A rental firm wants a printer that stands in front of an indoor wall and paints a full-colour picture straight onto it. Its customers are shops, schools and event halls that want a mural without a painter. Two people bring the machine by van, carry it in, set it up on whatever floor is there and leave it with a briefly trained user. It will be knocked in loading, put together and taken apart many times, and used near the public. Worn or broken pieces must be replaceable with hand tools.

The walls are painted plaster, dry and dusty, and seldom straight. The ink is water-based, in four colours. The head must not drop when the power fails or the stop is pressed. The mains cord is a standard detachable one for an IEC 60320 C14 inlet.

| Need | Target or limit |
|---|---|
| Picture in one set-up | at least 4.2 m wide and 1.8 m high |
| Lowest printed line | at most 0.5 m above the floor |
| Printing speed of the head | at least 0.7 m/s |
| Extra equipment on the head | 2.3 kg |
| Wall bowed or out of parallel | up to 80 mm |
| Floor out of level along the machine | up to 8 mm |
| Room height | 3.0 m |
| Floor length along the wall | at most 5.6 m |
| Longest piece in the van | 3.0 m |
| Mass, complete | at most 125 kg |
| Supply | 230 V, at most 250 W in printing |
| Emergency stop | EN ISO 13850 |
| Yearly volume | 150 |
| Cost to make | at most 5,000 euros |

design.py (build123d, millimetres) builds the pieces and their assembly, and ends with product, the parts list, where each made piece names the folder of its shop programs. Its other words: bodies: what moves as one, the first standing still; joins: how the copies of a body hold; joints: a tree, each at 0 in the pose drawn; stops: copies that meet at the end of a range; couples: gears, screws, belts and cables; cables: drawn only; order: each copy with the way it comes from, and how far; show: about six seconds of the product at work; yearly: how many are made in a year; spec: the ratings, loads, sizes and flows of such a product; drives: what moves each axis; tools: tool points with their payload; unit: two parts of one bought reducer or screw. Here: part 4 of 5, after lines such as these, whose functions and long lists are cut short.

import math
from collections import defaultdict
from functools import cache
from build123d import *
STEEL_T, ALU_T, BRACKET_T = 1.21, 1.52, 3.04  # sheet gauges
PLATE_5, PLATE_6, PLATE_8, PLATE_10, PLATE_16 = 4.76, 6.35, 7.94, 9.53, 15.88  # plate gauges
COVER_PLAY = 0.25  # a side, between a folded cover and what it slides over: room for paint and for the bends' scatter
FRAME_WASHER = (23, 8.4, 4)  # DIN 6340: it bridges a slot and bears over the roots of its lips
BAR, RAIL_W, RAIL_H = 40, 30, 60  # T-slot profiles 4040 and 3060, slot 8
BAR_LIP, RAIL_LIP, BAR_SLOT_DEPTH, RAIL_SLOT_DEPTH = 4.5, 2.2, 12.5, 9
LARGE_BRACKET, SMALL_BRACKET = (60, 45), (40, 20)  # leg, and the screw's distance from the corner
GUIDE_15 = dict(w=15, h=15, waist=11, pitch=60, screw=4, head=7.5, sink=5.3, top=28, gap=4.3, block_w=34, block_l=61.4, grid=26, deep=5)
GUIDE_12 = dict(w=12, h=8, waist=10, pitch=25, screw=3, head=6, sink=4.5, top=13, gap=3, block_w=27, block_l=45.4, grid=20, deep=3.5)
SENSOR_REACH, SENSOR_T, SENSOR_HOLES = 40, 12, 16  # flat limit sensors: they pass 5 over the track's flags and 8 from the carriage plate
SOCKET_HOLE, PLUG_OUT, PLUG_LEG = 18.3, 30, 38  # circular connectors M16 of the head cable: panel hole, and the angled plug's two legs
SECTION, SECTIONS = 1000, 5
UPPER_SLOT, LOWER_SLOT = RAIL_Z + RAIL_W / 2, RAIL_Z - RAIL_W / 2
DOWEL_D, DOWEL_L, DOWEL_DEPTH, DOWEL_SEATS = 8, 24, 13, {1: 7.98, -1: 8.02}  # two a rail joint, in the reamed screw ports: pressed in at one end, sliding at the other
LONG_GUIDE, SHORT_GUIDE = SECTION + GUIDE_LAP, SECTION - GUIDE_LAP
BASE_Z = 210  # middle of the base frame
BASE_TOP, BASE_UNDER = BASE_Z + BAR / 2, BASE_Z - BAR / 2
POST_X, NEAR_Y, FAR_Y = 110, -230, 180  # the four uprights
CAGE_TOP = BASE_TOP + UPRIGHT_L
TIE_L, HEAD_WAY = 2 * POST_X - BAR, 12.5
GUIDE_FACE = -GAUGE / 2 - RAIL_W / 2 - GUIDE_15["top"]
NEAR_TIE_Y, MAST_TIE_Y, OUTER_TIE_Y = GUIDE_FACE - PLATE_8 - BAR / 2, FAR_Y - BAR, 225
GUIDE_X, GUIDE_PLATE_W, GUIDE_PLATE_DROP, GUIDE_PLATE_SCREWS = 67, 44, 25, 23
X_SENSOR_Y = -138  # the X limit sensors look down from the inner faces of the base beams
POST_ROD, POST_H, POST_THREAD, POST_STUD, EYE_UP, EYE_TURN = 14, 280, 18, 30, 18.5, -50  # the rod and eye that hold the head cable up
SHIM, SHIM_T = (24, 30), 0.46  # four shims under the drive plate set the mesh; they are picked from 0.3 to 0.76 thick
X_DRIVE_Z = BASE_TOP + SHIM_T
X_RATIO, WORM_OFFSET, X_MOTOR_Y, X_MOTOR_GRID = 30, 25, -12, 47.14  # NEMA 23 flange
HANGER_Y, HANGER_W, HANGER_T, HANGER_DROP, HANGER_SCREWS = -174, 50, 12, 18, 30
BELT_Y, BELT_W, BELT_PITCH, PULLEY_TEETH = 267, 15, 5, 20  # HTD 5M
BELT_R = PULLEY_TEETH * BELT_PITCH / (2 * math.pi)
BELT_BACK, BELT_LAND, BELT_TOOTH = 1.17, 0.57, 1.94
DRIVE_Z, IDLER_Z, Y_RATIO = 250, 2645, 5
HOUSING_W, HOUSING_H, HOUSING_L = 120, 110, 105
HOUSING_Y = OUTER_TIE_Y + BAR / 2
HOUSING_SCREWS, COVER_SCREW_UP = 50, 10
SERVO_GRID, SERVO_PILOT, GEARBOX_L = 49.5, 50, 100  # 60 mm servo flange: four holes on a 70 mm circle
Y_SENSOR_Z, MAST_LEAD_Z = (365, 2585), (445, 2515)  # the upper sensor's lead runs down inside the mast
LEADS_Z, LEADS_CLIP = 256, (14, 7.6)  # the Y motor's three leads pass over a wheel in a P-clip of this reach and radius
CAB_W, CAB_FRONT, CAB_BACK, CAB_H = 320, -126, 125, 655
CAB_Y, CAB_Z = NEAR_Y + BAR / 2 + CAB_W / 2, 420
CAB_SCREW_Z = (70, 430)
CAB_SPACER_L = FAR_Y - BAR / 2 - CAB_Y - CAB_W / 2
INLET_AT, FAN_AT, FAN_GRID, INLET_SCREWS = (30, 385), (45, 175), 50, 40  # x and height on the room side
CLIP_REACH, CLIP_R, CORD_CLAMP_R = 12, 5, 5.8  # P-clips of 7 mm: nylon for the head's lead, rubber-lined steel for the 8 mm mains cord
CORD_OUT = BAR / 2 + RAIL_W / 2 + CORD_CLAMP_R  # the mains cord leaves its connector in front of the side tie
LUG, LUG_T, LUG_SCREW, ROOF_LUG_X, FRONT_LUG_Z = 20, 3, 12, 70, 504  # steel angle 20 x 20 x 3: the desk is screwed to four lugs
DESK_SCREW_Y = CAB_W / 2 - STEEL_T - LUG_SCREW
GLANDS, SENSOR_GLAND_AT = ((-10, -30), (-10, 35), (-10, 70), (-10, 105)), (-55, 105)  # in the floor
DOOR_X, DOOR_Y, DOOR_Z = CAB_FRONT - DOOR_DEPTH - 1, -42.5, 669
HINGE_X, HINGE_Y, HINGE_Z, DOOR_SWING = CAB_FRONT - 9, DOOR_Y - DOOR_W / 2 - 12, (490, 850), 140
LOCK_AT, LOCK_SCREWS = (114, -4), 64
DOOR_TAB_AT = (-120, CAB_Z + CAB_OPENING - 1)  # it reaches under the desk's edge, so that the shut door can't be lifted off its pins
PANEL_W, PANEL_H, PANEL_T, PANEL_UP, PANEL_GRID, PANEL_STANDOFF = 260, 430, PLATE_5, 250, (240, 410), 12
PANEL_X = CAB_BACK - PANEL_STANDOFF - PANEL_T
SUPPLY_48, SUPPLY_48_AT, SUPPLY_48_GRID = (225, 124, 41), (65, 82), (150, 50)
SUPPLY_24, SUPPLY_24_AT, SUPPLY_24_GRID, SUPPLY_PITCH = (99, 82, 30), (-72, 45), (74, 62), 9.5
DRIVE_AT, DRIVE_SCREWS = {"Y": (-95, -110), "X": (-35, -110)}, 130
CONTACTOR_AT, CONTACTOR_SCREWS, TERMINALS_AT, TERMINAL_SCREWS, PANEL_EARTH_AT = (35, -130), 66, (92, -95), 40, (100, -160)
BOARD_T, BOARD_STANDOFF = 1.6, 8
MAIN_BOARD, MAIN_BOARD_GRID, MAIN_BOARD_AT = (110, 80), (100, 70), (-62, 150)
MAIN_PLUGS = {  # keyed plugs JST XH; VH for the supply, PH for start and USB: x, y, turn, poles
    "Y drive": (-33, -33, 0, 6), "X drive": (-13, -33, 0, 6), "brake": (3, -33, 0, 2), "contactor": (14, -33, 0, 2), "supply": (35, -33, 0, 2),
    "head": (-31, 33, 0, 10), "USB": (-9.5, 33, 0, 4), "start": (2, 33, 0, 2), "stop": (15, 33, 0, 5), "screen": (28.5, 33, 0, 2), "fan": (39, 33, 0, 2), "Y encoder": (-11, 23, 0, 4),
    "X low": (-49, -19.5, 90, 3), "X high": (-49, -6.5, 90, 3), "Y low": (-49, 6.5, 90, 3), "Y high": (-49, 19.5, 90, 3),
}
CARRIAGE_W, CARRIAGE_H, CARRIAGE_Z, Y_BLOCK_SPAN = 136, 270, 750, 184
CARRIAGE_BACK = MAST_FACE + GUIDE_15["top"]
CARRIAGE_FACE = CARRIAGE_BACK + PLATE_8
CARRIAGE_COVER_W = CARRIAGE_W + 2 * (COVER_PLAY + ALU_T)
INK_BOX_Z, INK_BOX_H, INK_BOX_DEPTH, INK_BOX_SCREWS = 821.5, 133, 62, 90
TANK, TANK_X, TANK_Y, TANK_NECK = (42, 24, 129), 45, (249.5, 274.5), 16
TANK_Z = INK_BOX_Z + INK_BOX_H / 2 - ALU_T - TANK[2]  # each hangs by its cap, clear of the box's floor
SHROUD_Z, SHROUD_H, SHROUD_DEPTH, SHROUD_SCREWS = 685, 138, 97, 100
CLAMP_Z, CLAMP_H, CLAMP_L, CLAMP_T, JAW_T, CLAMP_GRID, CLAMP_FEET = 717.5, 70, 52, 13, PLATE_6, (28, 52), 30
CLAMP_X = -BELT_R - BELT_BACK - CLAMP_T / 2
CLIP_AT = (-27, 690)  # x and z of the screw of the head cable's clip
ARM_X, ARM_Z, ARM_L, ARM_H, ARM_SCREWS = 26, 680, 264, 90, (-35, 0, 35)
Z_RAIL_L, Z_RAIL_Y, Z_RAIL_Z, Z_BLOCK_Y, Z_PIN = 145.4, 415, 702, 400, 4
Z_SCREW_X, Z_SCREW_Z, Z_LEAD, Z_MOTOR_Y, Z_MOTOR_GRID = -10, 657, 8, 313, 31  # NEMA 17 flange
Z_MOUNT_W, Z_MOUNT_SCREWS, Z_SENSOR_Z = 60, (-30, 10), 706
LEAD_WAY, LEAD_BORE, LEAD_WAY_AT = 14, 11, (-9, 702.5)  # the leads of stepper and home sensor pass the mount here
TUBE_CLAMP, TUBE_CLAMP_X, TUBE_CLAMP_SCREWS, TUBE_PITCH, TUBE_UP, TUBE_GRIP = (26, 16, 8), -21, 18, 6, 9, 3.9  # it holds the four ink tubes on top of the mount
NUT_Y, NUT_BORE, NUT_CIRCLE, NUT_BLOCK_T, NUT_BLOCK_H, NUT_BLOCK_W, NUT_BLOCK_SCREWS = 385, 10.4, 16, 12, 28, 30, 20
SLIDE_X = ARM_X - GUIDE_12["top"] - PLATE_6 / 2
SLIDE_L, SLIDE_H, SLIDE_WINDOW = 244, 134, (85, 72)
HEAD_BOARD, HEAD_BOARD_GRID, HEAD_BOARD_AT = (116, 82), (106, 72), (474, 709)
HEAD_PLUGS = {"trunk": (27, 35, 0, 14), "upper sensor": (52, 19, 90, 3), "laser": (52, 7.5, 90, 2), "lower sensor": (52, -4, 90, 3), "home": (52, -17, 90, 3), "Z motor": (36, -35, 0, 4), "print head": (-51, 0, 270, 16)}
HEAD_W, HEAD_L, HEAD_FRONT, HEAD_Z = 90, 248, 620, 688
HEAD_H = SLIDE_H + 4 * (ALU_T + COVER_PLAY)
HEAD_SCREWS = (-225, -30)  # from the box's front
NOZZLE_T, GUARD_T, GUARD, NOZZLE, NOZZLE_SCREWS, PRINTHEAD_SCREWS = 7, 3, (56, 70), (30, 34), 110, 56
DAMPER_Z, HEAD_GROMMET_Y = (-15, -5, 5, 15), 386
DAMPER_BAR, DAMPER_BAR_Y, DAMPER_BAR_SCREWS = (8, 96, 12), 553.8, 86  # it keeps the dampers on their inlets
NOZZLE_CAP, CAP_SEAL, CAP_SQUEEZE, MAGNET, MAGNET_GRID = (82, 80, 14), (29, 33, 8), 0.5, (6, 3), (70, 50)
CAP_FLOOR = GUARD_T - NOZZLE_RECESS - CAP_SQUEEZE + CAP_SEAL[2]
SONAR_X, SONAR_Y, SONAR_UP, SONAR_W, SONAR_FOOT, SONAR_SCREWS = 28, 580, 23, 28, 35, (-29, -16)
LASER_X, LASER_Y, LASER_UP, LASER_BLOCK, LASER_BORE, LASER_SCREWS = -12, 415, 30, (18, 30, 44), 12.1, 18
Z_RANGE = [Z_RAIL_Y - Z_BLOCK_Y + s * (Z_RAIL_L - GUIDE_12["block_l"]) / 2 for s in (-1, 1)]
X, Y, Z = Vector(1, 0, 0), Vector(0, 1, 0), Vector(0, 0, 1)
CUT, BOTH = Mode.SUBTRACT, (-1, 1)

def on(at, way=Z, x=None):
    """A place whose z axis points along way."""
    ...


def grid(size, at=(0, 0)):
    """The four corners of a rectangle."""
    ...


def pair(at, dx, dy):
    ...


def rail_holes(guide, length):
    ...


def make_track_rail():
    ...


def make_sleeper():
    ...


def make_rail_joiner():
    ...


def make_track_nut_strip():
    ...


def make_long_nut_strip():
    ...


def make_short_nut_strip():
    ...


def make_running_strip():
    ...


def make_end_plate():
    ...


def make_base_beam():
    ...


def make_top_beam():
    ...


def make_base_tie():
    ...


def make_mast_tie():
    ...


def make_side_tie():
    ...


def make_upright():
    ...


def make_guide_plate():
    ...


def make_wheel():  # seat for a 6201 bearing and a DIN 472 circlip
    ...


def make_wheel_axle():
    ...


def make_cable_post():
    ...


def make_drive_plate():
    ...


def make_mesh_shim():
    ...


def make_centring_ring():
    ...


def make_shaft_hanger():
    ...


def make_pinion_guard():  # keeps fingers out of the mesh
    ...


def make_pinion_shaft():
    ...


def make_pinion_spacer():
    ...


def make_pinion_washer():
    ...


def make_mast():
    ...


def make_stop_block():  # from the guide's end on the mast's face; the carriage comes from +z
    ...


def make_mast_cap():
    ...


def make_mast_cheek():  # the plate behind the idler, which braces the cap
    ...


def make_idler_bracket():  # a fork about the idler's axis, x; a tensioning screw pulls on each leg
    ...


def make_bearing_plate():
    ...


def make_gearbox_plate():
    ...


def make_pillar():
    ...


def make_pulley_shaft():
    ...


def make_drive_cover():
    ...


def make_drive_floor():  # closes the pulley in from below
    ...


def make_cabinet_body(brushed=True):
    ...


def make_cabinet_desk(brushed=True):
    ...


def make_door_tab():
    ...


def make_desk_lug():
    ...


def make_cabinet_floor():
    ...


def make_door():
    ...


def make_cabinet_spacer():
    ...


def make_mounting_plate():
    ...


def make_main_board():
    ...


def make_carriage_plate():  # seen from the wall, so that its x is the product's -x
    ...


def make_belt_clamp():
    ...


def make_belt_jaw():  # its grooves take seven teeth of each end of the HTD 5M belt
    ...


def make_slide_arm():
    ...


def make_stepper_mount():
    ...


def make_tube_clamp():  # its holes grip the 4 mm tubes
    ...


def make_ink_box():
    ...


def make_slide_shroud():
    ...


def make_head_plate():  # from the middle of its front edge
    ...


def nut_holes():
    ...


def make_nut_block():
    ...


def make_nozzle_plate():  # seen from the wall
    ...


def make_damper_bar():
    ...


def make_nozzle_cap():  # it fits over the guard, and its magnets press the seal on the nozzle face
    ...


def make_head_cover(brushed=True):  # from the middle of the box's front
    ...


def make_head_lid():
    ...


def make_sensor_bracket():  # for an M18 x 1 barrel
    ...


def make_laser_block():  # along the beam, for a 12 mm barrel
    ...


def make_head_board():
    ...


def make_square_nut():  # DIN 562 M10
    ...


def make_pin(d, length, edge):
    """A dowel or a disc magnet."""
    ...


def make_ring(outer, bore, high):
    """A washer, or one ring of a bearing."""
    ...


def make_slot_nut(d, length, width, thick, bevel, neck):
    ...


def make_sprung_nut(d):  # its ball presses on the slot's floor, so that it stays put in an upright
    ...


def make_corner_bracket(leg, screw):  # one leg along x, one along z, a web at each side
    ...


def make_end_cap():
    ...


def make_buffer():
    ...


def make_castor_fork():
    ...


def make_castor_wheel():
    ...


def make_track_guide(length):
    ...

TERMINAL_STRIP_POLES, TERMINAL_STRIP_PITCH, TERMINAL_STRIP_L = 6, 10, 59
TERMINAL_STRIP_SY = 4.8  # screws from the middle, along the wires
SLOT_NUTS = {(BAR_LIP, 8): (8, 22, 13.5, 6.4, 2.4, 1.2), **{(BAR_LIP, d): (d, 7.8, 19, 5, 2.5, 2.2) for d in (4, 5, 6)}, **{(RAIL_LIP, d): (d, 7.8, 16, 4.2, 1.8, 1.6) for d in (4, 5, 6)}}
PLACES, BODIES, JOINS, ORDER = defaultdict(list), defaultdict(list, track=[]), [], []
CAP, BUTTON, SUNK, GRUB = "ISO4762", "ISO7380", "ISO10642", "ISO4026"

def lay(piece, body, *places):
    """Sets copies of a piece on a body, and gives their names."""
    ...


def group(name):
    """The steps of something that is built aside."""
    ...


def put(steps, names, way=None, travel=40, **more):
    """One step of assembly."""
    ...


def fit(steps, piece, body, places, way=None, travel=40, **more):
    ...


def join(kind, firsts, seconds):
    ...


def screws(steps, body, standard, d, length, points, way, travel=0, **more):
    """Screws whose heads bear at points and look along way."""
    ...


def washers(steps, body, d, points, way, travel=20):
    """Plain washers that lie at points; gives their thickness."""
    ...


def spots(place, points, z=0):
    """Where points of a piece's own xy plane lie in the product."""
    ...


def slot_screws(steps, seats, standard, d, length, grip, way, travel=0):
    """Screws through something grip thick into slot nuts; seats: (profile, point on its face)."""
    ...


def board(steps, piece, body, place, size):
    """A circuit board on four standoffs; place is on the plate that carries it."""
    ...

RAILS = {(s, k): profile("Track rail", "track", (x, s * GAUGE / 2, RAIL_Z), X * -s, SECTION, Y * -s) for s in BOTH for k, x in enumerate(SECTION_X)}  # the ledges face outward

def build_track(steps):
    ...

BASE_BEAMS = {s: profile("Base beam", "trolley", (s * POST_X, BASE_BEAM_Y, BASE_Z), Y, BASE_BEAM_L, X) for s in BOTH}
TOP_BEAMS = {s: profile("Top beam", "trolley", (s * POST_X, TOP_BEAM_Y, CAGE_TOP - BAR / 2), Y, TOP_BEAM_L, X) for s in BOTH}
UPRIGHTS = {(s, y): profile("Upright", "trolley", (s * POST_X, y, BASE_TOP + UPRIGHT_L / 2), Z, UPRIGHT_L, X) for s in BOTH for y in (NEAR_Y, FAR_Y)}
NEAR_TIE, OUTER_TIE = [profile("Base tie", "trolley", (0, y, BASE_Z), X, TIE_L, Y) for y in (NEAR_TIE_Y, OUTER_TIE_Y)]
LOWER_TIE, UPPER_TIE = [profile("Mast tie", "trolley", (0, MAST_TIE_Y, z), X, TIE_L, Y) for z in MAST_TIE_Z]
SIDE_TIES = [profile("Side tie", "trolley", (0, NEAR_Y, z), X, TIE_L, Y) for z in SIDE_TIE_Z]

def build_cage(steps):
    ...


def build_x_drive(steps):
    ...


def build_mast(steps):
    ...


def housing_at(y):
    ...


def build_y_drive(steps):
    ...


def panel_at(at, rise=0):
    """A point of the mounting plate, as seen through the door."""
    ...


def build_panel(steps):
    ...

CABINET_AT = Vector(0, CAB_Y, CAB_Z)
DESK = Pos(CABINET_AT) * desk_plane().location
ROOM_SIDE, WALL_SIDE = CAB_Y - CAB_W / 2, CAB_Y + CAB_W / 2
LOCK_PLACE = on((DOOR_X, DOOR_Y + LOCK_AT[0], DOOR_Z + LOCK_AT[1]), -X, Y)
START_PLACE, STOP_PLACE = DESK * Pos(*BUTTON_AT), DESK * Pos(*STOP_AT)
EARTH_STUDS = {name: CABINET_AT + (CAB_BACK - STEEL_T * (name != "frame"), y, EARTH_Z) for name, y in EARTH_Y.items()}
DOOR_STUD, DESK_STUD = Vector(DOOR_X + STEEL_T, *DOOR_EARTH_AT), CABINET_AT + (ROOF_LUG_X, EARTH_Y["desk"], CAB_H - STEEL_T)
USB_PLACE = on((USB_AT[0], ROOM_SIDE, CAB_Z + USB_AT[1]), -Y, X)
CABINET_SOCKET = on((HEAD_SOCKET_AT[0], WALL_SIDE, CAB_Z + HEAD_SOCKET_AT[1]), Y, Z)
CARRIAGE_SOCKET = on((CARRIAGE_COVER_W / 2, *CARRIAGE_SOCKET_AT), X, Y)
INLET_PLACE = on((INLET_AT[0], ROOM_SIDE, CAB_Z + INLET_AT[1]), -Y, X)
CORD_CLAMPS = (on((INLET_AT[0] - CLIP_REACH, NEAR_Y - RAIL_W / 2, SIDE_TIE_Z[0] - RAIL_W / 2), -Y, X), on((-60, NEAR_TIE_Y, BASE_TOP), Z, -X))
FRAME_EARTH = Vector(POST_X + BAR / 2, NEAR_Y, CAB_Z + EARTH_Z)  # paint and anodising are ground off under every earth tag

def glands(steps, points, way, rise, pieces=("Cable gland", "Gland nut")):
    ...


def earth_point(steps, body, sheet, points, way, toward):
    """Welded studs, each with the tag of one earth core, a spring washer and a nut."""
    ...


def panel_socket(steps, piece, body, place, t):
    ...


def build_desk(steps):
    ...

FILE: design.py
def build_cabinet(steps):
    shell = group("cabinet")
    body = fit(shell, "Cabinet body", "trolley", [Pos(CABINET_AT)])
    join("weld", fit(shell, "Cabinet floor", "trolley", [Pos(CABINET_AT)], -Z), body)  # spot welds
    lugs = [on(CABINET_AT + (x, s * (CAB_W / 2 - STEEL_T), z), inward.cross(Y * s), Y * -s) for s in BOTH for x, z, inward in ((ROOF_LUG_X, CAB_H - STEEL_T, -Z), (CAB_FRONT + STEEL_T, FRONT_LUG_Z, X))]
    join("weld", fit(shell, "Desk lug", "trolley", lugs, Z), body)  # spot welds
    hinges = [Pos(HINGE_X, HINGE_Y, z) for z in HINGE_Z]
    join("weld", fit(shell, "Hinge pin half", "trolley", hinges, -X), body)  # TIG, stitched
    join("press", fit(shell, "Plate standoff", "trolley", [on(panel_at(p, PANEL_X - CAB_BACK), -X) for p in grid(PANEL_GRID)], X, 20), body)
    earth_point(shell, "trolley", body, [at for name, at in EARTH_STUDS.items() if name != "frame"], -X, Z)
    earth_point(shell, "trolley", body, [EARTH_STUDS["frame"]], X, -Y)
    glands(shell, [CABINET_AT + p for p in GLANDS], -Z, -20)
    glands(shell, [CABINET_AT + SENSOR_GLAND_AT], -Z, -20, ("Sensor gland", "Sensor gland nut"))
    put(steps, ["@cabinet"], -X, 320)
    seats = [(s, CAB_Z + z) for s in BOTH for z in CAB_SCREW_Z]
    slot_screws(steps, [(UPRIGHTS[s, NEAR_Y], (s * POST_X, ROOM_SIDE, z)) for s, z in seats], BUTTON, 6, 12, STEEL_T, Y)
    for k in BOTH:
        fit(steps, "Cabinet spacer", "trolley", [on((s * POST_X, WALL_SIDE, z), Y) for s, z in seats if s == k], X * k)
    slot_screws(steps, [(UPRIGHTS[s, FAR_Y], (s * POST_X, FAR_Y - BAR / 2, z)) for s, z in seats], BUTTON, 6, 60, CAB_SPACER_L + STEEL_T, -Y)
    build_panel(group("mounting plate"))
    put(steps, ["@mounting plate"], -X, 280)
    screws(steps, "trolley", BUTTON, 4, 10, [panel_at(p) for p in grid(PANEL_GRID)], -X)
    panel_socket(steps, "Head socket", "trolley", CABINET_SOCKET, STEEL_T)
    panel_socket(steps, "USB socket", "trolley", USB_PLACE, STEEL_T)
    put(steps, lay("Mains inlet", "trolley", INLET_PLACE) + lay("Mains rocker", "mains switch", INLET_PLACE), -Y)
    screws(steps, "trolley", SUNK, 3, 10, spots(INLET_PLACE, pair((0, 0), INLET_SCREWS, 0), 3.16), -Y)
    fit(steps, "Nut M3", "trolley", [on(p, Y) for p in spots(INLET_PLACE, pair((0, 0), INLET_SCREWS, 0), -STEEL_T)], Y, 30)
    join("press", fit(steps, "Mains connector", "trolley", [INLET_PLACE], -Y), ["Mains inlet-1"])  # its contacts grip the pins
    for place, tie in zip(CORD_CLAMPS, (SIDE_TIES[0], NEAR_TIE)):  # they take the pull of the trailing cord; the lower one leads it out past the sleepers
        way = place.z_axis.direction
        put(steps, lay("Cord clamp band", "trolley", place) + lay("Cord clamp liner", "trolley", place), way)
        slot_screws(steps, [(tie, place.position)], BUTTON, 5, 10, 1.6, way)
    fit(steps, "Earth tag", "trolley", [on(FRAME_EARTH, X, Y)], X)
    slot_screws(steps, [(UPRIGHTS[1, NEAR_Y], FRAME_EARTH)], BUTTON, 4, 10, 0.8, X)
    guard = on((FAN_AT[0], ROOM_SIDE, CAB_Z + FAN_AT[1]), -Y, X)
    fan = on(guard.position + Y * STEEL_T, Y, X)
    fit(steps, "Fan guard", "trolley", [guard], -Y)
    put(steps, lay("Fan frame", "trolley", fan) + lay("Fan rotor", "trolley", fan), Y, 20)
    screws(steps, "trolley", BUTTON, 4, 35, spots(guard, grid([FAN_GRID] * 2), 2.5), -Y)
    fit(steps, "Nut M4", "trolley", [on(p, Y) for p in spots(fan, grid([FAN_GRID] * 2), 25)], Y, 15)
    door = group("door")
    leaf = fit(door, "Door", "door", [on((DOOR_X, DOOR_Y, DOOR_Z), X, Y)])
    join("weld", fit(door, "Hinge socket half", "door", hinges, -Y), leaf)  # TIG
    join("weld", fit(door, "Door tab", "door", [on((DOOR_X + STEEL_T, *DOOR_TAB_AT), Y, X)], X), leaf)  # spot welds
    earth_point(door, "door", leaf, [DOOR_STUD], X, -Z)
    put(door, lay("Lock body", "door", LOCK_PLACE) + lay("Lock knob", "lock", LOCK_PLACE), -X)
    screws(door, "door", BUTTON, 4, 6, spots(LOCK_PLACE, pair((0, 0), 0, LOCK_SCREWS), -STEEL_T), X)
    fit(door, "Lock tongue", "lock", [LOCK_PLACE * Pos(0, 0, -15.3)], X, 15)
    fit(door, "Tongue washer", "lock", [LOCK_PLACE * Pos(0, 0, -16.3)], X, 15)
    screws(door, "lock", BUTTON, 4, 8, spots(LOCK_PLACE, [(0, 0)], -16.3), X)  # with threadlocker
    put(steps, ["@door"], path=[[0, 0, 27], [0, -7.5, 0], [-60, 0, 0]])
    build_desk(group("desk"))
    put(steps, ["@desk"], path=[[0, 0, 25], [-320, 0, 0]])
    for x, z, way in ((ROOF_LUG_X, CAB_H, Z), (CAB_FRONT, FRONT_LUG_Z, -X)):
        screws(steps, "trolley", BUTTON, 4, 8, [CABINET_AT + (x, s * DESK_SCREW_Y, z) for s in BOTH], way)


TUBE_CLAMP_AT = Vector(TUBE_CLAMP_X, Z_MOTOR_Y + PLATE_8 / 2, ARM_Z + ARM_H / 2)

def build_carriage(steps):
    bench, plate = group("carriage"), on((0, CARRIAGE_BACK, CARRIAGE_Z), Y, -X)
    fit(bench, "Slide arm", "carriage", [on((ARM_X, CARRIAGE_FACE, ARM_Z), X, Y)])
    pins = [on((ARM_X + 7, Z_RAIL_Y + s * (Z_RAIL_L + Z_PIN) / 2, Z_RAIL_Z), X, Z * s) for s in BOTH]
    join("press", fit(bench, "Stop pin", "carriage", pins, -X, 20), ["Slide arm-1"])
    put(bench, lay("Head guide", "carriage", on((ARM_X, Z_RAIL_Y, Z_RAIL_Z), -X, Y)) + lay("Head guide block", "head", on((ARM_X, Z_BLOCK_Y, Z_RAIL_Z), -X, Y)), -X)
    heads = [Vector(ARM_X - GUIDE_12["h"] + GUIDE_12["sink"], Z_RAIL_Y + y, Z_RAIL_Z) for y in rail_holes(GUIDE_12, Z_RAIL_L)]
    covered = [p for p in heads if abs(p.Y - Z_BLOCK_Y) < GUIDE_12["block_l"] / 2 + 3]
    screws(bench, "carriage", CAP, 3, 10, [p for p in heads if p not in covered], -X)
    screws(bench, "carriage", CAP, 3, 10, covered, -X, aside={"Head guide block-1": [0, Z_RANGE[1] - 5, 0]})
    fit(bench, "Carriage plate", "carriage", [plate], -Y)
    fit(bench, "Belt clamp", "carriage", [on((CLAMP_X, CARRIAGE_FACE, CLAMP_Z), X, Y)], -X, 60)
    feet = [(ARM_X + PLATE_8 / 2, CARRIAGE_BACK, ARM_Z + z) for z in ARM_SCREWS] + [(CLAMP_X, CARRIAGE_BACK, CLAMP_Z + s * CLAMP_FEET / 2) for s in BOTH]
    screws(bench, "carriage", BUTTON, 4, 16, feet, -Y)
    put(steps, ["@carriage"], Y)
    screws(steps, "carriage", CAP, 4, 12, spots(plate, [p for s in BOTH for p in grid([GUIDE_15["grid"]] * 2, (0, s * Y_BLOCK_SPAN / 2))], PLATE_8), Y, 280)
    stepper, motor = group("stepper"), on((Z_SCREW_X, Z_MOTOR_Y, Z_SCREW_Z), Y, X)
    fit(stepper, "Stepper mount", "carriage", [on((ARM_X, Z_MOTOR_Y, ARM_Z), Y, -X)])
    fit(stepper, "Lead bush", "carriage", [on((LEAD_WAY_AT[0], Z_MOTOR_Y + PLATE_8, LEAD_WAY_AT[1]), -Y)], Y, 15)
    put(stepper, lay("Z motor", "carriage", motor) + lay("Lead screw", "lead screw", motor) + lay("Lead nut", "head", on((Z_SCREW_X, NUT_Y, Z_SCREW_Z), -Y, X)), -Y, 170)
    screws(stepper, "carriage", CAP, 3, 12, spots(motor, grid([Z_MOTOR_GRID] * 2), PLATE_8), Y)
    fit(stepper, "Home sensor", "carriage", [on((SLIDE_X, HEAD_FRONT - SLIDE_L + Z_RANGE[0] - 1.5, Z_SENSOR_Z), Y)], Y, 50)
    fit(stepper, "Home sensor nut", "carriage", [on((SLIDE_X, Z_MOTOR_Y + PLATE_8, Z_SENSOR_Z), Y)], Y, 30)
    clip = Vector(CLIP_AT[0], Z_MOTOR_Y, CLIP_AT[1])
    fit(stepper, "Cable clip", "carriage", [on(clip, -Y, -X)], -Y)
    screws(stepper, "carriage", BUTTON, 4, 10, [clip - Y * 2.4], -Y)
    fit(stepper, "Tube clamp", "carriage", [on(TUBE_CLAMP_AT, -Y, X)], Z)
    screws(stepper, "carriage", BUTTON, 3, 25, [TUBE_CLAMP_AT + (s * TUBE_CLAMP_SCREWS / 2, 0, TUBE_CLAMP[1]) for s in BOTH], Z)
    put(steps, ["@stepper"], -X, 100)
    screws(steps, "carriage", BUTTON, 4, 16, [(ARM_X + PLATE_8, Z_MOTOR_Y + PLATE_8 / 2, ARM_Z + z) for z in Z_MOUNT_SCREWS], X)
    fit(steps, "Belt", "trolley", [on((0, BELT_Y - BELT_W / 2, DRIVE_Z), Y, Z)], in_place="threaded")
    fit(steps, "Belt jaw", "carriage", [on((BELT_LAND - BELT_R, BELT_Y, CLAMP_Z), -X, -Y)], path=[[5, 0, 0], [0, 0, 70], [0, 80, 0]])
    screws(steps, "carriage", CAP, 4, 20, [(CLAMP_X - CLAMP_T / 2, y, z) for y, z in grid(CLAMP_GRID, (BELT_Y, CLAMP_Z))], -X)
    fit(steps, "Drive cover", "trolley", [housing_at(HOUSING_Y)], path=[[0, 50, 0], [0, 0, 130]])
    under = DRIVE_Z - HOUSING_H / 2 - STEEL_T
    fit(steps, "Drive floor", "trolley", [Pos(0, HOUSING_Y + HOUSING_L / 2, under)], -Z, 10)
    screws(steps, "trolley", BUTTON, 4, 8, [(0, HOUSING_Y + y, under) for y in (PLATE_10 / 2, HOUSING_L - PLATE_8 / 2)], -Z)
    ink = group("ink box")
    fit(ink, "Ink box", "carriage", [on((0, CARRIAGE_BACK + INK_BOX_DEPTH, INK_BOX_Z), -Y, X)])
    for y in TANK_Y[::-1]:
        fit(ink, "Ink tank", "carriage", [Pos(s * TANK_X, y, TANK_Z) for s in BOTH], -Y, 70)
    fit(ink, "Tank cap", "carriage", [Pos(s * TANK_X, y, INK_BOX_Z + INK_BOX_H / 2) for y in TANK_Y[::-1] for s in BOTH], Z, 20)
    put(steps, ["@ink box"], Y, 70)
    fit(group("shroud"), "Slide shroud", "carriage", [on((0, CARRIAGE_BACK + SHROUD_DEPTH, SHROUD_Z), -Y, X)])
    panel_socket(group("shroud"), "Head socket", "carriage", CARRIAGE_SOCKET, ALU_T)
    put(steps, ["@shroud"], Y, 290)
    for s in BOTH:
        screws(steps, "trolley", BUTTON, 4, 8, [(s * (HOUSING_W / 2 + COVER_PLAY + STEEL_T), HOUSING_Y + y, DRIVE_Z + COVER_SCREW_UP) for y in (PLATE_10 / 2, HOUSING_L - PLATE_8 / 2)], X * s)
        heights = [z + k * span / 2 for z, span in ((INK_BOX_Z, INK_BOX_SCREWS), (SHROUD_Z, SHROUD_SCREWS)) for k in BOTH]
        screws(steps, "carriage", BUTTON, 3, 8, [(s * CARRIAGE_COVER_W / 2, CARRIAGE_BACK + PLATE_8 / 2, z) for z in heights], X * s)


HEAD_AT = Vector(0, HEAD_FRONT, HEAD_Z)
HEAD_BOARD_PLACE = on((SLIDE_X - PLATE_6 / 2, *HEAD_BOARD_AT), -X, -Y)
SHUT_OFFS = [Vector(-19, 543, HEAD_Z + z) for z in DAMPER_Z]  # on the tubes, ahead of the dampers


def build_head(steps):
    bench, face = group("head"), on(HEAD_AT, Y, -X)
    fit(bench, "Head plate", "head", [on(HEAD_AT + X * SLIDE_X, X, Y)])
    nut = on((Z_SCREW_X, NUT_Y, Z_SCREW_Z), -Y, X)
    fit(bench, "Nut block", "head", [nut], -X)
    screws(bench, "head", CAP, 3, 12, [(SLIDE_X + PLATE_6 / 2, NUT_Y + NUT_BLOCK_T / 2, Z_SCREW_Z + s * NUT_BLOCK_SCREWS / 2) for s in BOTH], X)
    board(bench, "Head board", "head", HEAD_BOARD_PLACE, HEAD_BOARD_GRID)
    nose = group("nozzle plate with print head")
    plate = fit(nose, "Nozzle plate", "head", [face])
    join("glue", fit(nose, "Cap magnet", "head", [on(p, -Y) for p in spots(face, grid(MAGNET_GRID), NOZZLE_T)], Y, 10), plate)
    printhead = fit(nose, "Printhead", "head", [face], -Y)
    screws(nose, "head", CAP, 3, 10, spots(face, pair((0, 0), 0, PRINTHEAD_SCREWS), -3), -Y)
    join("press", fit(nose, "Damper", "head", [face * Pos(0, z, -32) for z in DAMPER_Z], -Y, 20), printhead)  # each is pushed onto its inlet over an O-ring
    put(bench, ["@nozzle plate with print head"], Y, 90)
    screws(bench, "head", SUNK, 3, 12, spots(face, pair((-SLIDE_X, 0), 0, NOZZLE_SCREWS), NOZZLE_T), Y)
    bar = on((SLIDE_X - PLATE_6 / 2, DAMPER_BAR_Y, HEAD_Z), -X, -Y)
    fit(bench, "Damper bar", "head", [bar], path=[[0, 0, 110]])
    screws(bench, "head", BUTTON, 3, 20, spots(bar, pair((0, 0), 0, DAMPER_BAR_SCREWS), DAMPER_BAR[2]), -X)
    put(steps, ["@head"], Y, 140)
    fit(steps, "Ink shut-off", "head", [on(at, Y, -X) for at in SHUT_OFFS], -X)
    seats = [Vector(SLIDE_X - PLATE_6 / 2, y, z) for y, z in grid([GUIDE_12["grid"]] * 2, (Z_BLOCK_Y, Z_RAIL_Z))]
    rise = washers(steps, "head", 3, seats, -X)
    screws(steps, "head", CAP, 3, 10, [p - X * rise for p in seats], -X)
    screws(steps, "head", CAP, 3, 10, spots(nut, nut_holes(), 3.5), -Y)
    fit(steps, "Head lid", "head", [Pos(HEAD_AT)], X, 60)
    hood = group("head cover with sensors")
    cover = fit(hood, "Head cover", "head", [Pos(HEAD_AT)])
    laser = on((LASER_X, LASER_Y, HEAD_Z + HEAD_H / 2 + LASER_UP), Y, -X)
    feet = {s: on((s * SONAR_X, SONAR_Y, HEAD_Z + s * HEAD_H / 2), Z * s, X * s) for s in BOTH}
    points = [(0, y) for y in SONAR_SCREWS]
    for s, foot in feet.items():
        join("press", fit(hood, "Clinch nut", "head", [on(p, Z * -s) for p in spots(foot, points, -ALU_T)], Z * -s, 10), cover)
        fit(hood, "Head grommet", "head", [on((LASER_X if s > 0 else -SONAR_X, HEAD_GROMMET_Y, foot.position.Z), Z * -s)], Z * s, 10)
    fit(hood, "Laser block", "head", [laser], Z)
    screws(hood, "head", BUTTON, 3, 8, [(x, y, HEAD_Z + HEAD_H / 2 - ALU_T) for x, y in pair((LASER_X, LASER_Y), 0, LASER_SCREWS)], -Z)
    fit(hood, "Laser", "head", [laser], Y)
    screws(hood, "head", GRUB, 4, 8, [laser.position + Z * 14], Z)
    for s, foot in feet.items():
        fit(hood, "Sensor bracket", "head", [foot], Z * s)
        screws(hood, "head", BUTTON, 3, 6, spots(foot, points, BRACKET_T), Z * s)
        eye = foot.position + Z * s * SONAR_UP
        fit(hood, "Ultrasonic sensor", "head", [on(eye + Y * 12, Y)], -Y, 30)
        for way, y in ((-Y, -BRACKET_T), (Y, 0)):
            fit(hood, "Sensor nut", "head", [on(eye + Y * y, way)], way, 95)
    put(steps, ["@head cover with sensors"], -X, 110)  # their leads are long enough to be plugged in first
    for s in BOTH:
        screws(steps, "head", BUTTON, 3, 10, [HEAD_AT + (SLIDE_X, y, s * HEAD_H / 2) for y in HEAD_SCREWS], Z * s)


def build_nozzle_cap(steps):
    """For priming, cleaning and pauses it sits on the nozzle plate; in printing it is parked on the cabinet's back."""
    bench, place = group("nozzle cap"), on(CABINET_AT + (CAB_BACK, 60, 560), X, Y)
    cap = fit(bench, "Nozzle cap", "trolley", [place])
    join("press", fit(bench, "Cap seal", "trolley", [place * Pos(0, 0, CAP_FLOOR - CAP_SEAL[2])], -X), cap)
    magnets = fit(bench, "Cap magnet", "trolley", [on(p, X) for p in spots(place, grid(MAGNET_GRID))], -X, 10)
    join("glue", magnets, cap)
    join("magnet", magnets, ["Cabinet body-1"])
    put(steps, ["@nozzle cap"], X)


def build_printer(steps):
    build_track(steps)
    build_cage(group("cage"))
    fit(steps, "Guide plate", "trolley", [on((s * GUIDE_X, GUIDE_FACE, UPPER_SLOT), -Y, X) for s in BOTH], -Y)
    screws(steps, "trolley", CAP, 4, 12, [(x, GUIDE_FACE - PLATE_8, z) for s in BOTH for x, z in grid([GUIDE_15["grid"]] * 2, (s * GUIDE_X, UPPER_SLOT))], -Y)
    put(steps, ["@cage"], Z, 120)
    seats = [Vector(s * GUIDE_X + k * GUIDE_PLATE_SCREWS / 2, NEAR_TIE_Y + BAR / 2, BASE_Z) for s in BOTH for k in BOTH]
    grip = PLATE_8 + washers(steps, "trolley", 8, [p + Y * PLATE_8 for p in seats], Y, 120)
    slot_screws(steps, [(NEAR_TIE, p) for p in seats], CAP, 8, 20, grip, Y, 120)
    fit(steps, "Limit sensor", "trolley", [on((s * TIE_L / 2, X_SENSOR_Y, BASE_Z), X * -s, -Z) for s in BOTH], Z, 80)
    for s in BOTH:
        slot_screws(steps, [(BASE_BEAMS[s], (s * TIE_L / 2, X_SENSOR_Y + k * SENSOR_HOLES / 2, BASE_Z)) for k in BOTH], BUTTON, 4, 20, SENSOR_T, X * -s)
    fit(steps, "Mesh shim", "trolley", [Pos(s * POST_X, y, BASE_TOP) for s in BOTH for y in (HANGER_Y, X_MOTOR_Y)], Z, 20)
    build_x_drive(group("X drive"))
    put(steps, ["@X drive"], path=[[0, 0, 90], [0, 20, 0], [-300, 0, 0]])
    slot_screws(steps, [(BASE_BEAMS[s], (s * POST_X, y, BASE_TOP)) for s in BOTH for y in (HANGER_Y, X_MOTOR_Y)], CAP, 6, 16, SHIM_T + PLATE_6, Z, 120)
    build_mast(steps)
    build_y_drive(steps)
    build_cabinet(steps)
    build_carriage(steps)
    build_head(steps)
    top = Vector(POST_X, FAR_Y, CAGE_TOP)
    screws(steps, "trolley", GRUB, 8, POST_STUD, [top + Z * POST_STUD / 2], Z)  # with threadlocker
    fit(steps, "Cable post", "trolley", [Pos(top)], Z, 30)
    fit(steps, "Eye bolt", "trolley", [Location(top + Z * POST_H, (0, 0, EYE_TURN))], Z, 20)  # with threadlocker
    for body, place in (("trolley", CABINET_SOCKET), ("carriage", CARRIAGE_SOCKET)):
        fit(steps, "Head plug", body, [place], place.z_axis.direction, 20)
    build_nozzle_cap(steps)


build_printer(ORDER)

# ================================================================ cables
# Supply rails
#   230 V AC, 1.4 A in printing, 5 A at peak: cord, inlet with a T 6.3 A fuse and two-pole switch, terminal strip, both power supplies.
#     Earth goes to a stud of its own in the cabinet; door, desk, frame, mounting plate and each supply have theirs.
#   48 V, 12.5 A: drive supply, one contactor pole for each servo drive; the return is gathered on the terminal strip. Both motors take 8.1 A at their rated load.
#     At peak force and full speed Y takes 380 W and X 220 W from it. The sinking carriage returns up to 55 W, less friction, to the braking resistor of the Y drive.
#   24 V, 2.2 A: control supply to the main board, which feeds screen, fan and limit sensors, and through the stop button the contactor coil, the brake and the head cable.
#   42 V, 0.3 A: made on the head board, for the print head and its firing amplifier.
#   5 V 1 A and 3.3 V 0.3 A: made on each board, for its logic and the laser.
# Drives, brakes, encoders and sensors
#   X motor (2.7 A, 5.4 A peak in its windings) and its encoder: X servo drive, by the first two floor glands.
#   Y motor (5.4 A, 10.8 A peak in its windings) and its encoder: Y servo drive, by the other two floor glands. Both drives take step and direction from the main board.
#   Y brake (24 V, 0.3 A): brake output of the main board, by the sensor gland. It closes when its current is cut, and when the Y drive faults or loses its 48 V.
#   X and Y limit sensors: the four limit inputs of the main board, by the sensor gland.
#   Stop button: one NC contact cuts the contactor's coil (X and Y), the brake and the head board (Z); the other is on the main board's stop input. The controller stays powered.
#   Start button, touch screen and fan: their plugs on the main board.
#   Z motor (1.3 A): stepper driver on the head board. Home sensor, both ultrasonic sensors, laser and print head: their plugs on the head board.
# Print data
#   A job comes in by the USB socket to the panel computer, which commands the main board by USB and sends each band to the head board by Ethernet.
#   The head board stores a band (2.6 MB at 360 dpi a pass) and fires it by the Y encoder, whose two channels the Y drive repeats.
#   Head cable, over the cable post, with a plug at each end: 24 V, two pairs RS-422 to the main board, two pairs Y encoder, two pairs Ethernet.
BEND = 4  # bend radius in diameters
LIVE, NEUTRAL, EARTH, PLUS, SHEATH, GREY, TUBE = "brown plastic", "blue plastic", "green plastic", "red plastic", "black rubber", "grey plastic", "clear"
CORE_D, POWER_D, SIGNAL_D = 2.5, 3, 1.5  # single cores of 1, 1.5 and 0.25 mm2
CABLES = []


def run(body, d, *corners, bend=BEND):
    """Points and directions of a lead that lies in straights between corners, with a bend at each."""
    points = [Vector(p) for p in corners]
    points = [p for p, q in zip(points, points[1:]) if (p - q).length > 0.01] + points[-1:]
    ways = [(q - p).normalized() for p, q in zip(points, points[1:])]
    through = [(points[0], ways[0])]
    for p, a, b in zip(points[1:], ways, ways[1:]):
        cut = bend * d * (a - b).length / (a + b).length
        through += [(p - a * cut, a), (p + b * cut, b)] * (cut > 0.1)
    return [[body, list(p), list(way)] for p, way in [*through, (points[-1], ways[-1])]]


def hung(body, *pairs):
    """Points and directions of a lead that hangs freely."""
    return [[body, list(p), list(Vector(way).normalized())] for p, way in pairs]


def cable(d, finish, *legs):
    CABLES.append({"d": d, "finish": finish, "through": [point for leg in legs for point in leg]})


def wire(d, finish, start, end, rise):
    """A lead in the cabinet. start and end lead away from its two terminals; between them it crosses at rise over the mounting plate."""
    level = lambda p: Vector(PANEL_X - rise, Vector(p).Y, Vector(p).Z)
    cable(d, finish, run("trolley", d, *start, level(start[-1]), level(end[-1]), *end[::-1]))


def local(place, *points):
    return [(place * Location(p)).position for p in points]


def supply_48(k):
    return [panel_at((SUPPLY_48_AT[0] + SUPPLY_PITCH * k, SUPPLY_48_AT[1] - SUPPLY_48[0] / 2 + 8), 18)]


def supply_24(k):
    return [panel_at((SUPPLY_24_AT[0] + SUPPLY_24[0] / 2 - 8, SUPPLY_24_AT[1] + SUPPLY_PITCH * k), 18)]


def strip(pole, side, out=24):
    return [panel_at((TERMINALS_AT[0] + TERMINAL_STRIP_PITCH * (pole - 2.5), TERMINALS_AT[1] + side * v), 3.9) for v in (TERMINAL_STRIP_SY, out)]


def contactor(pole, side):
    return [panel_at((CONTACTOR_AT[0] + 10 * (pole - 1.5), CONTACTOR_AT[1] + 21 * side), 44)]


def servo_drive(axis, v):
    return [panel_at((DRIVE_AT[axis][0] - 5, DRIVE_AT[axis][1] + v), 88)]


def main_plug(name, pin=0):
    x, y, turn, _ = MAIN_PLUGS[name]
    return [panel_at(tuple(Vector(MAIN_BOARD_AT) + (x, y) + X.rotate(Axis.Z, turn) * pin), BOARD_STANDOFF + BOARD_T)]


def head_plug(name, out):
    return local(HEAD_BOARD_PLACE, *[(*HEAD_PLUGS[name][:2], BOARD_STANDOFF + BOARD_T + z) for z in (out, 0)])


def inlet_tab(x, y, out):
    return local(INLET_PLACE, (x, y, -31), (x, y, -31 - out))


def stop_terminal(block, side):
    return local(STOP_PLACE, *[(5 * block, side * y, -39) for y in (14, 34)])


def screen_port(x):
    return local(DESK, (x, 0, -25.2), (x, 0, -60))


def earth_tag(name):
    return [EARTH_STUDS[name] + (-3.3, 0, z) for z in (14, 32)]


def wire_mains():
    cord = local(INLET_PLACE, (0, -44, CORD_OUT))[0]
    upper, lower = [local(place, (CLIP_REACH, 0, CORD_CLAMP_R))[0] for place in CORD_CLAMPS]
    drape = [((25, -258, 580), (-0.4, 0, -1)), ((-45, -250, 450), (-0.4, 0.1, -1)), (lower + (0, 48, 48), -Z), (lower + Y * 8, -Y), (lower - Y * 25, -Y), (lower - (0, 95, 110), (0, -0.15, -1))]
    floor = [((-72, -410, 16), (0, -1, -1)), ((-50, -480, 4), (0.6, -1, 0))]  # on to the wall socket
    cable(8, SHEATH, hung("trolley", (cord, -Z), (upper - Z * 6, -Z), (upper - (0, 7, 32), (0, -0.3, -1)), *drape, *floor))
    cable(CORE_D, EARTH, hung("trolley", (EARTH_STUDS["frame"] + (3.3, -14, 0), -Y), (FRAME_EARTH + (2.5, 20, 0), -Y), (FRAME_EARTH + (2.5, 14, 0), -Y)))
    for s, colour, pole, k48, k24, rise in ((1, LIVE, 5, 3, -3, 100), (-1, NEUTRAL, 4, 2, -2, 108)):
        cable(CORE_D, colour, run("trolley", CORE_D, *inlet_tab(7 * s, -15.5, 12), *inlet_tab(4 * s, 10.5, 12)[::-1]))
        wire(CORE_D, colour, inlet_tab(4 * s, 17.5, 31 - 7 * s), strip(pole, -1), rise)
        wire(CORE_D, colour, strip(pole, 1), supply_48(k48), 40)
        wire(CORE_D, colour, strip(pole, 1, 46), supply_24(k24), rise - 52)
    plate_tag = panel_at((PANEL_EARTH_AT[0], PANEL_EARTH_AT[1] + 14), 2.5)
    wire(CORE_D, EARTH, inlet_tab(0, -11.5, 50), earth_tag("inlet"), PANEL_X - INLET_AT[0])
    wire(CORE_D, EARTH, earth_tag("plate"), [plate_tag, plate_tag + Z * 14], 116)
    wire(CORE_D, EARTH, earth_tag("48 V"), supply_48(1), 48)
    wire(CORE_D, EARTH, earth_tag("24 V"), supply_24(-1), 64)
    tag, (stud, above) = DOOR_STUD + (3.3, 0, -14), earth_tag("door")
    cable(CORE_D, EARTH, run("trolley", CORE_D, stud, above, (-25, above.Y, above.Z - 20), (-60, -150, 600)), hung("door", (tag - Z * 10, Z), (tag, Z)))
    tag, (stud, above) = DESK_STUD - (14, 0, 3.3), earth_tag("desk")
    cable(CORE_D, EARTH, run("trolley", CORE_D, stud, above, (tag.X - 20, tag.Y, above.Z), tag - X * 20, tag))


def wire_drives():
    wire(POWER_D, SHEATH, supply_48(0), strip(0, 1), 32)
    for k, (axis, rise) in enumerate((("X", 102), ("Y", 134))):
        wire(POWER_D, PLUS, supply_48(-3 + k), contactor(k, 1), 74)
        wire(POWER_D, PLUS, contactor(k, -1), servo_drive(axis, -50), rise)
        wire(POWER_D, SHEATH, strip(0, -1, 24 + 8 * k), servo_drive(axis, -44), rise + 6)
        wire(4, GREY, main_plug(f"{axis} drive"), servo_drive(axis, 36), 110)
    wire(4, GREY, main_plug("Y encoder"), servo_drive("Y", 46), 118)
    top, x_side, socket = X_DRIVE_Z + PLATE_6 + 96, X_MOTOR_Y - 57 / 2, HOUSING_Y + HOUSING_L + GEARBOX_L
    a, b, c, e = [CABINET_AT + p for p in GLANDS]
    rise = PANEL_X - a.X
    wire(6, SHEATH, [(a.X, x_side, 295), (a.X, a.Y, 295), a + Z * 45], servo_drive("X", -28), rise)
    wire(5, SHEATH, [(b.X, b.Y, top), b + Z * 115], servo_drive("X", 2), rise)
    encoder, power, brake = [Vector(TIE_L / 2 - LEADS_CLIP[1] + x, 0, LEADS_Z + z) for x, z in ((2.7, 2.1), (-3, 0), (2.4, -2.9))]
    wire(5, SHEATH, [(38, socket + 124, DRIVE_Z + 4), encoder + Y * (socket + 124), encoder + Y * 60, c - Z * 55, c + Z * 115], servo_drive("Y", 2), rise)
    wire(6, SHEATH, [(42, socket + 62, power.Z), power + Y * (socket + 62), power + Y * 85, e - Z * 55, e + Z * 45], servo_drive("Y", -28), rise)
    inner, back = (TIE_L - SENSOR_T) / 2, BASE_Z + 10
    (low, high), (outlet, inlet) = Y_SENSOR_Z, MAST_LEAD_Z
    leads = {
        "brake": [(30, socket + 97, brake.Z), brake + Y * (socket + 97), brake + Y * 40, (-20, 40, 300)],
        "X low": [(-inner, X_SENSOR_Y, back), (-inner, X_SENSOR_Y, 280)],
        "X high": [(inner, X_SENSOR_Y, back), (inner, X_SENSOR_Y, 250), (-50, -110, 262), (-50, -10, 300)],
        "Y low": [(26, FAR_Y - 10, low), (26, 110, low)],
        "Y high": [(x, FAR_Y, z) for x, z in ((26, high - 13), (26, high - 22), (40, high - 45), (40, inlet), (0, inlet), (0, outlet), (40, outlet), (40, 400))] + [(40, 120, 380)],
    }
    for k, (name, way) in enumerate(leads.items()):
        lane = CABINET_AT + SENSOR_GLAND_AT + X.rotate(Axis.Z, (0, 216, 288, 72, 144)[k]) * 4.2
        wire(4, SHEATH, [*way, lane - Z * (80, 80, 80, 62, 48)[k], lane + Z * 130], main_plug(name), PANEL_X - lane.X)


def wire_controls():
    wire(CORE_D, PLUS, supply_24(3), main_plug("supply", -2), 34)
    wire(CORE_D, SHEATH, supply_24(1), main_plug("supply", 2), 40)
    wire(SIGNAL_D, PLUS, main_plug("stop", -5), stop_terminal(-1, 1), 54)
    wire(SIGNAL_D, PLUS, stop_terminal(-1, -1), main_plug("stop", -2.5), 58)
    wire(SIGNAL_D, GREY, main_plug("stop", 2.5), stop_terminal(1, 1), 62)
    wire(SIGNAL_D, GREY, stop_terminal(1, -1), main_plug("stop", 5), 66)
    wire(SIGNAL_D, PLUS, main_plug("contactor", -1.25), contactor(3, 1), 80)
    wire(SIGNAL_D, SHEATH, main_plug("contactor", 1.25), contactor(3, -1), 92)
    wire(3, SHEATH, main_plug("fan"), [Vector(FAN_AT[0] - 20, ROOM_SIDE + 20, CAB_Z + FAN_AT[1] + 30) + Z * z for z in (0, 30)], 126)
    wire(4, SHEATH, main_plug("screen"), screen_port(-25), 78)
    wire(4, GREY, main_plug("USB"), screen_port(-45), 90)
    port = screen_port(50)
    cable(4, GREY, run("trolley", 4, *local(USB_PLACE, (0, 0, -24), (0, 0, -50)), port[1] - Z * 60, *port[::-1]))
    port, plug = screen_port(-70), main_plug("head")[0]
    cable(5, GREY, run("trolley", 5, *local(CABINET_SOCKET, (0, -3.5, -10), (0, -3.5, -60)), port[1] + X * 40, *port[::-1]))
    inside = local(CABINET_SOCKET, (0, 3, -10))[0]
    cable(6, GREY, run("trolley", 6, plug, (inside.X, plug.Y, plug.Z), (inside.X, plug.Y, inside.Z), inside))
    for s in BOTH:
        wire(SIGNAL_D, GREY, main_plug("start", s), local(START_PLACE, (4 * s, 0, -31), (4 * s, 0, -60)), 142 + 4 * s)


def wire_head():
    eye, way = Vector(POST_X, FAR_Y, CAGE_TOP + POST_H + EYE_UP), Y.rotate(Axis.Z, EYE_TURN)
    start, end = [local(place, (PLUG_LEG, 0, PLUG_OUT))[0] for place in (CABINET_SOCKET, CARRIAGE_SOCKET)]
    fall = eye + way * 130
    cable(8, SHEATH,
          run("trolley", 8, start, start + Z * 40, (start.X, FAR_Y, start.Z + 130), (start.X, FAR_Y, CAGE_TOP + 30), eye - way * 42 - Z * 170, eye - way * 42, eye + way * 8),
          hung("trolley", (fall - Z * 130, -Z)),  # the loop hangs beside belt and drive, and is long enough for the carriage's lowest place
          hung("carriage", ((fall.X, fall.Y, end.Z - 40), -Z), (end + (45, -25, -130), (-1, 0.8, 0)), (end + (0, 65, -96), (0, 1, 0.65)), (end + (0, 100, -45), Z), (end + Y * 50, -Y), (end, -Y)))
    socket, clip = local(CARRIAGE_SOCKET, (0, 0, -10))[0], Vector(CLIP_AT[0] - CLIP_REACH, Z_MOTOR_Y - CLIP_R, CLIP_AT[1])
    cable(7, SHEATH,
          hung("carriage", (socket, -X), ((-9, 304, 601), -X), (clip - Z * 59, Z), (clip + Z * 8, Z), (clip + (0, 26, 34), Y)),
          hung("head", ((-38, 412, 650), Y)), run("head", 7, head_plug("trunk", 34)[0] - Z * 55, *head_plug("trunk", 34)))
    top, bottom = HEAD_Z + HEAD_H / 2, HEAD_Z - HEAD_H / 2
    back = SONAR_Y - 88

    def stowed(name, out, z):
        """A lead's spare length, which lies forward in the box and turns back to its plug."""
        above, plug = head_plug(name, out)
        return (above.X, 425, z), (above.X, 480, z), (above.X, 480, plug.Z), above, plug

    cable(4, SHEATH, run("head", 4, (SONAR_X, back, top + SONAR_UP), (SONAR_X, 410, top + SONAR_UP), (LASER_X + 2, HEAD_GROMMET_Y, top + SONAR_UP), (LASER_X + 2, HEAD_GROMMET_Y, top - 17), (-17, 408, top - 17), *stowed("upper sensor", 18, top - 6), bend=3))
    cable(2.5, GREY, run("head", 2.5, (LASER_X, LASER_Y - 20, top + LASER_UP), (LASER_X - 3, HEAD_GROMMET_Y - 2, top + LASER_UP), (LASER_X - 3, HEAD_GROMMET_Y - 2, top - 24), *stowed("laser", 24, top - 24), bend=3))
    cable(4, SHEATH, run("head", 4, (-SONAR_X, back, bottom - SONAR_UP), (-SONAR_X, HEAD_GROMMET_Y, bottom - SONAR_UP), (-SONAR_X, HEAD_GROMMET_Y, bottom + 60), *stowed("lower sensor", 19, bottom + 60), bend=3))
    ribbon = head_plug("print head", 1)[0]
    cable(1, "white plastic", run("head", 1, ribbon, ribbon + Y * 12, (-12, 546, HEAD_Z + 28), (-10, 600, HEAD_Z + 28), (-10, 600, HEAD_Z + 22)))
    x, z = LEAD_WAY_AT  # from here on, leads and tubes lie in loops that are still slack with the head right out
    cable(4, SHEATH, run("carriage", 4, (Z_SCREW_X, Z_MOTOR_Y - 22, Z_SCREW_Z + 21.15), (Z_SCREW_X, Z_MOTOR_Y - 22, z - 3), (Z_SCREW_X, 328, z - 3)), hung("head", ((-26, 362, 664), -Z), ((-21, 392, 627), Y), ((-22, 416, 627), Y)), run("head", 4, head_plug("Z motor", 19)[0] - Z * 18, *head_plug("Z motor", 19)))
    rear, (above, plug) = HEAD_FRONT - SLIDE_L + Z_RANGE[0] - 46.5, head_plug("home", 15)
    cable(3, SHEATH, run("carriage", 3, (SLIDE_X, rear, Z_SENSOR_Z), (SLIDE_X, rear - 9.5, Z_SENSOR_Z), (x, rear - 9.5, Z_SENSOR_Z), (x, 328, Z_SENSOR_Z), bend=3), hung("head", (above + Z * 19, Y)), run("head", 3, above + (0, 20, 24), above + (0, 34, 24), above + Y * 34, above, plug, bend=3.8))
    lanes = grid([TUBE_PITCH] * 2, (TUBE_CLAMP_X, TUBE_CLAMP_AT.Z + TUBE_UP))
    for k, ((s, y), (x, z), shut_off) in enumerate(zip([(s, y) for s in BOTH for y in TANK_Y], lanes, SHUT_OFFS)):  # from tank to clamp they lie still, 20 clear of the belt
        cable(4, TUBE,
              run("carriage", 4, (s * TANK_X, y, TANK_Z - 6), (s * TANK_X, y, z), (s * TANK_X, 298 + 2 * s, z), (x, 302 - 2 * s, z), (x, 328, z), bend=3),
              hung("head", ((-30, 390 + 5 * k, 690), (0, 0.4, -1)), ((-30, 440, 626 + 5 * k), Y), ((-30, 485 - 4 * k, 626 + 5 * k), Y), ((-26, 515 - 5 * k, 650 + 8 * k), (0, 0.2, 1)), (shut_off - Y * 5, Y), (shut_off + Y * 7, Y)))


wire_mains()
wire_drives()
wire_controls()
wire_head()

if __name__ == "__main__":
    assembly = Compound(children=[
        *[place * make_track_rail() for place in PLACES["Track rail"]],  # Track rail
        *[place * make_sleeper() for place in PLACES["Sleeper"]],  # Sleeper
        *[place * make_base_beam() for place in PLACES["Base beam"]],  # Base beam
        *[place * make_top_beam() for place in PLACES["Top beam"]],  # Top beam
        *[place * make_base_tie() for place in PLACES["Base tie"]],  # Base tie
        *[place * make_mast_tie() for place in PLACES["Mast tie"]],  # Mast tie
        *[place * make_side_tie() for place in PLACES["Side tie"]],  # Side tie
        *[place * make_upright() for place in PLACES["Upright"]],  # Upright
        *[place * make_mast() for place in PLACES["Mast"]],  # Mast
        *[place * make_track_nut_strip() for place in PLACES["Track nut strip"]],  # Track nut strip
        *[place * make_pinion_washer() for place in PLACES["Pinion washer"]],  # Pinion washer
        *[place * make_end_plate() for place in PLACES["End plate"]],  # End plate
        *[place * make_guide_plate() for place in PLACES["Guide plate"]],  # Guide plate
        *[place * make_shaft_hanger() for place in PLACES["Shaft hanger"]],  # Shaft hanger
        *[place * make_mast_cap() for place in PLACES["Mast cap"]],  # Mast cap
        *[place * make_carriage_plate() for place in PLACES["Carriage plate"]],  # Carriage plate
        *[place * make_belt_clamp() for place in PLACES["Belt clamp"]],  # Belt clamp
        *[place * make_belt_jaw() for place in PLACES["Belt jaw"]],  # Belt jaw
        *[place * make_slide_arm() for place in PLACES["Slide arm"]],  # Slide arm
        *[place * make_stepper_mount() for place in PLACES["Stepper mount"]],  # Stepper mount
        *[place * make_head_plate() for place in PLACES["Head plate"]],  # Head plate
        *[place * make_nut_block() for place in PLACES["Nut block"]],  # Nut block
        *[place * make_laser_block() for place in PLACES["Laser block"]],  # Laser block
        *[place * make_pillar() for place in PLACES["Pillar"]],  # Pillar
        *[place * make_cabinet_spacer() for place in PLACES["Cabinet spacer"]],  # Cabinet spacer
        *[place * make_pinion_spacer() for place in PLACES["Pinion spacer"]],  # Pinion spacer
        *[place * make_drive_plate() for place in PLACES["Drive plate"]],  # Drive plate
        *[place * make_bearing_plate() for place in PLACES["Bearing plate"]],  # Bearing plate
        *[place * make_gearbox_plate() for place in PLACES["Gearbox plate"]],  # Gearbox plate
        *[place * make_nozzle_plate() for place in PLACES["Nozzle plate"]],  # Nozzle plate
        *[place * make_wheel() for place in PLACES["Wheel"]],  # Wheel
        *[place * make_wheel_axle() for place in PLACES["Wheel axle"]],  # Wheel axle
        *[place * make_pinion_shaft() for place in PLACES["Pinion shaft"]],  # Pinion shaft
        *[place * make_pulley_shaft() for place in PLACES["Pulley shaft"]],  # Pulley shaft
        *[place * make_cabinet_body() for place in PLACES["Cabinet body"]],  # Cabinet body

        *[place * make_cabinet_desk() for place in PLACES["Cabinet desk"]],  # Cabinet desk
        *[place * make_cabinet_floor() for place in PLACES["Cabinet floor"]],  # Cabinet floor
        *[place * make_door() for place in PLACES["Door"]],  # Door
        *[place * make_idler_bracket() for place in PLACES["Idler bracket"]],  # Idler bracket
        *[place * make_ink_box() for place in PLACES["Ink box"]],  # Ink box
        *[place * make_slide_shroud() for place in PLACES["Slide shroud"]],  # Slide shroud
        *[place * make_head_cover() for place in PLACES["Head cover"]],  # Head cover
        *[place * make_head_lid() for place in PLACES["Head lid"]],  # Head lid
        *[place * make_main_board() for place in PLACES["Main board"]],  # Main board
        *[place * make_head_board() for place in PLACES["Head board"]],  # Head board
        *[place * make_running_strip() for place in PLACES["Running strip"]],  # Running strip
        *[place * make_rail_joiner() for place in PLACES["Rail joiner"]],  # Rail joiner
        *[place * make_sensor_bracket() for place in PLACES["Sensor bracket"]],  # Sensor bracket
        *[place * make_cable_post() for place in PLACES["Cable post"]],  # Cable post
        *[place * make_drive_cover() for place in PLACES["Drive cover"]],  # Drive cover
        *[place * make_drive_floor() for place in PLACES["Drive floor"]],  # Drive floor
        *[place * make_pinion_guard() for place in PLACES["Pinion guard"]],  # Pinion guard
        *[place * make_mounting_plate() for place in PLACES["Mounting plate"]],  # Mounting plate
        *[place * make_long_nut_strip() for place in PLACES["Long nut strip"]],  # Long nut strip
        *[place * make_short_nut_strip() for place in PLACES["Short nut strip"]],  # Short nut strip
        *[place * make_mast_cheek() for place in PLACES["Mast cheek"]],  # Mast cheek
        *[place * make_stop_block() for place in PLACES["Stop block"]],  # Stop block
        *[place * make_mesh_shim() for place in PLACES["Mesh shim"]],  # Mesh shim
        *[place * make_centring_ring() for place in PLACES["Centring ring"]],  # Centring ring
        *[place * make_desk_lug() for place in PLACES["Desk lug"]],  # Desk lug
        *[place * make_door_tab() for place in PLACES["Door tab"]],  # Door tab
        *[place * make_tube_clamp() for place in PLACES["Tube clamp"]],  # Tube clamp
        *[place * make_damper_bar() for place in PLACES["Damper bar"]],  # Damper bar
        *[place * make_nozzle_cap() for place in PLACES["Nozzle cap"]],  # Nozzle cap
        *[place * make_slot_nut(*SLOT_NUTS[BAR_LIP, 8]) for place in PLACES["Slot nut M8 series 40"]],  # Slot nut M8 series 40
        *[place * make_slot_nut(*SLOT_NUTS[BAR_LIP, 4]) for place in PLACES["Slot nut M4 series 40"]],  # Slot nut M4 series 40
        *[place * make_slot_nut(*SLOT_NUTS[BAR_LIP, 6]) for place in PLACES["Slot nut M6 series 40"]],  # Slot nut M6 series 40
        *[place * make_slot_nut(*SLOT_NUTS[RAIL_LIP, 4]) for place in PLACES["Slot nut M4 series 30"]],  # Slot nut M4 series 30
        *[place * make_slot_nut(*SLOT_NUTS[RAIL_LIP, 6]) for place in PLACES["Slot nut M6 series 30"]],  # Slot nut M6 series 30
        *[place * make_slot_nut(*SLOT_NUTS[BAR_LIP, 5]) for place in PLACES["Slot nut M5 series 40"]],  # Slot nut M5 series 40
        *[place * make_slot_nut(*SLOT_NUTS[RAIL_LIP, 5]) for place in PLACES["Slot nut M5 series 30"]],  # Slot nut M5 series 30
        *[place * make_sprung_nut(4) for place in PLACES["Sprung slot nut M4"]],  # Sprung slot nut M4
        *[place * make_sprung_nut(6) for place in PLACES["Sprung slot nut M6"]],  # Sprung slot nut M6
        *[place * make_square_nut() for place in PLACES["Square nut M10"]],  # Square nut M10
        *[place * make_ring(*FRAME_WASHER) for place in PLACES["Frame washer"]],  # Frame washer
        *[place * make_pin(DOWEL_D, DOWEL_L, 0.8) for place in PLACES["Rail dowel"]],  # Rail dowel
        *[place * make_corner_bracket(*LARGE_BRACKET) for place in PLACES["Large corner bracket"]],  # Large corner bracket
        *[place * make_corner_bracket(*SMALL_BRACKET) for place in PLACES["Small corner bracket"]],  # Small corner bracket
        *[place * make_end_cap() for place in PLACES["End cap"]],  # End cap
        *[place * make_buffer() for place in PLACES["Buffer"]],  # Buffer
        *[place * make_castor_fork() for place in PLACES["Castor fork"]],  # Castor fork
        *[place * make_castor_wheel() for place in PLACES["Castor wheel"]],  # Castor wheel
        *[place * make_track_guide(SECTION) for place in PLACES["Track guide"]],  # Track guide
        *[place * make_track_guide(LONG_GUIDE) for place in PLACES["Long track guide"]],  # Long track guide
        *[place * make_track_guide(SHORT_GUIDE) for place in PLACES["Short track guide"]],  # Short track guide
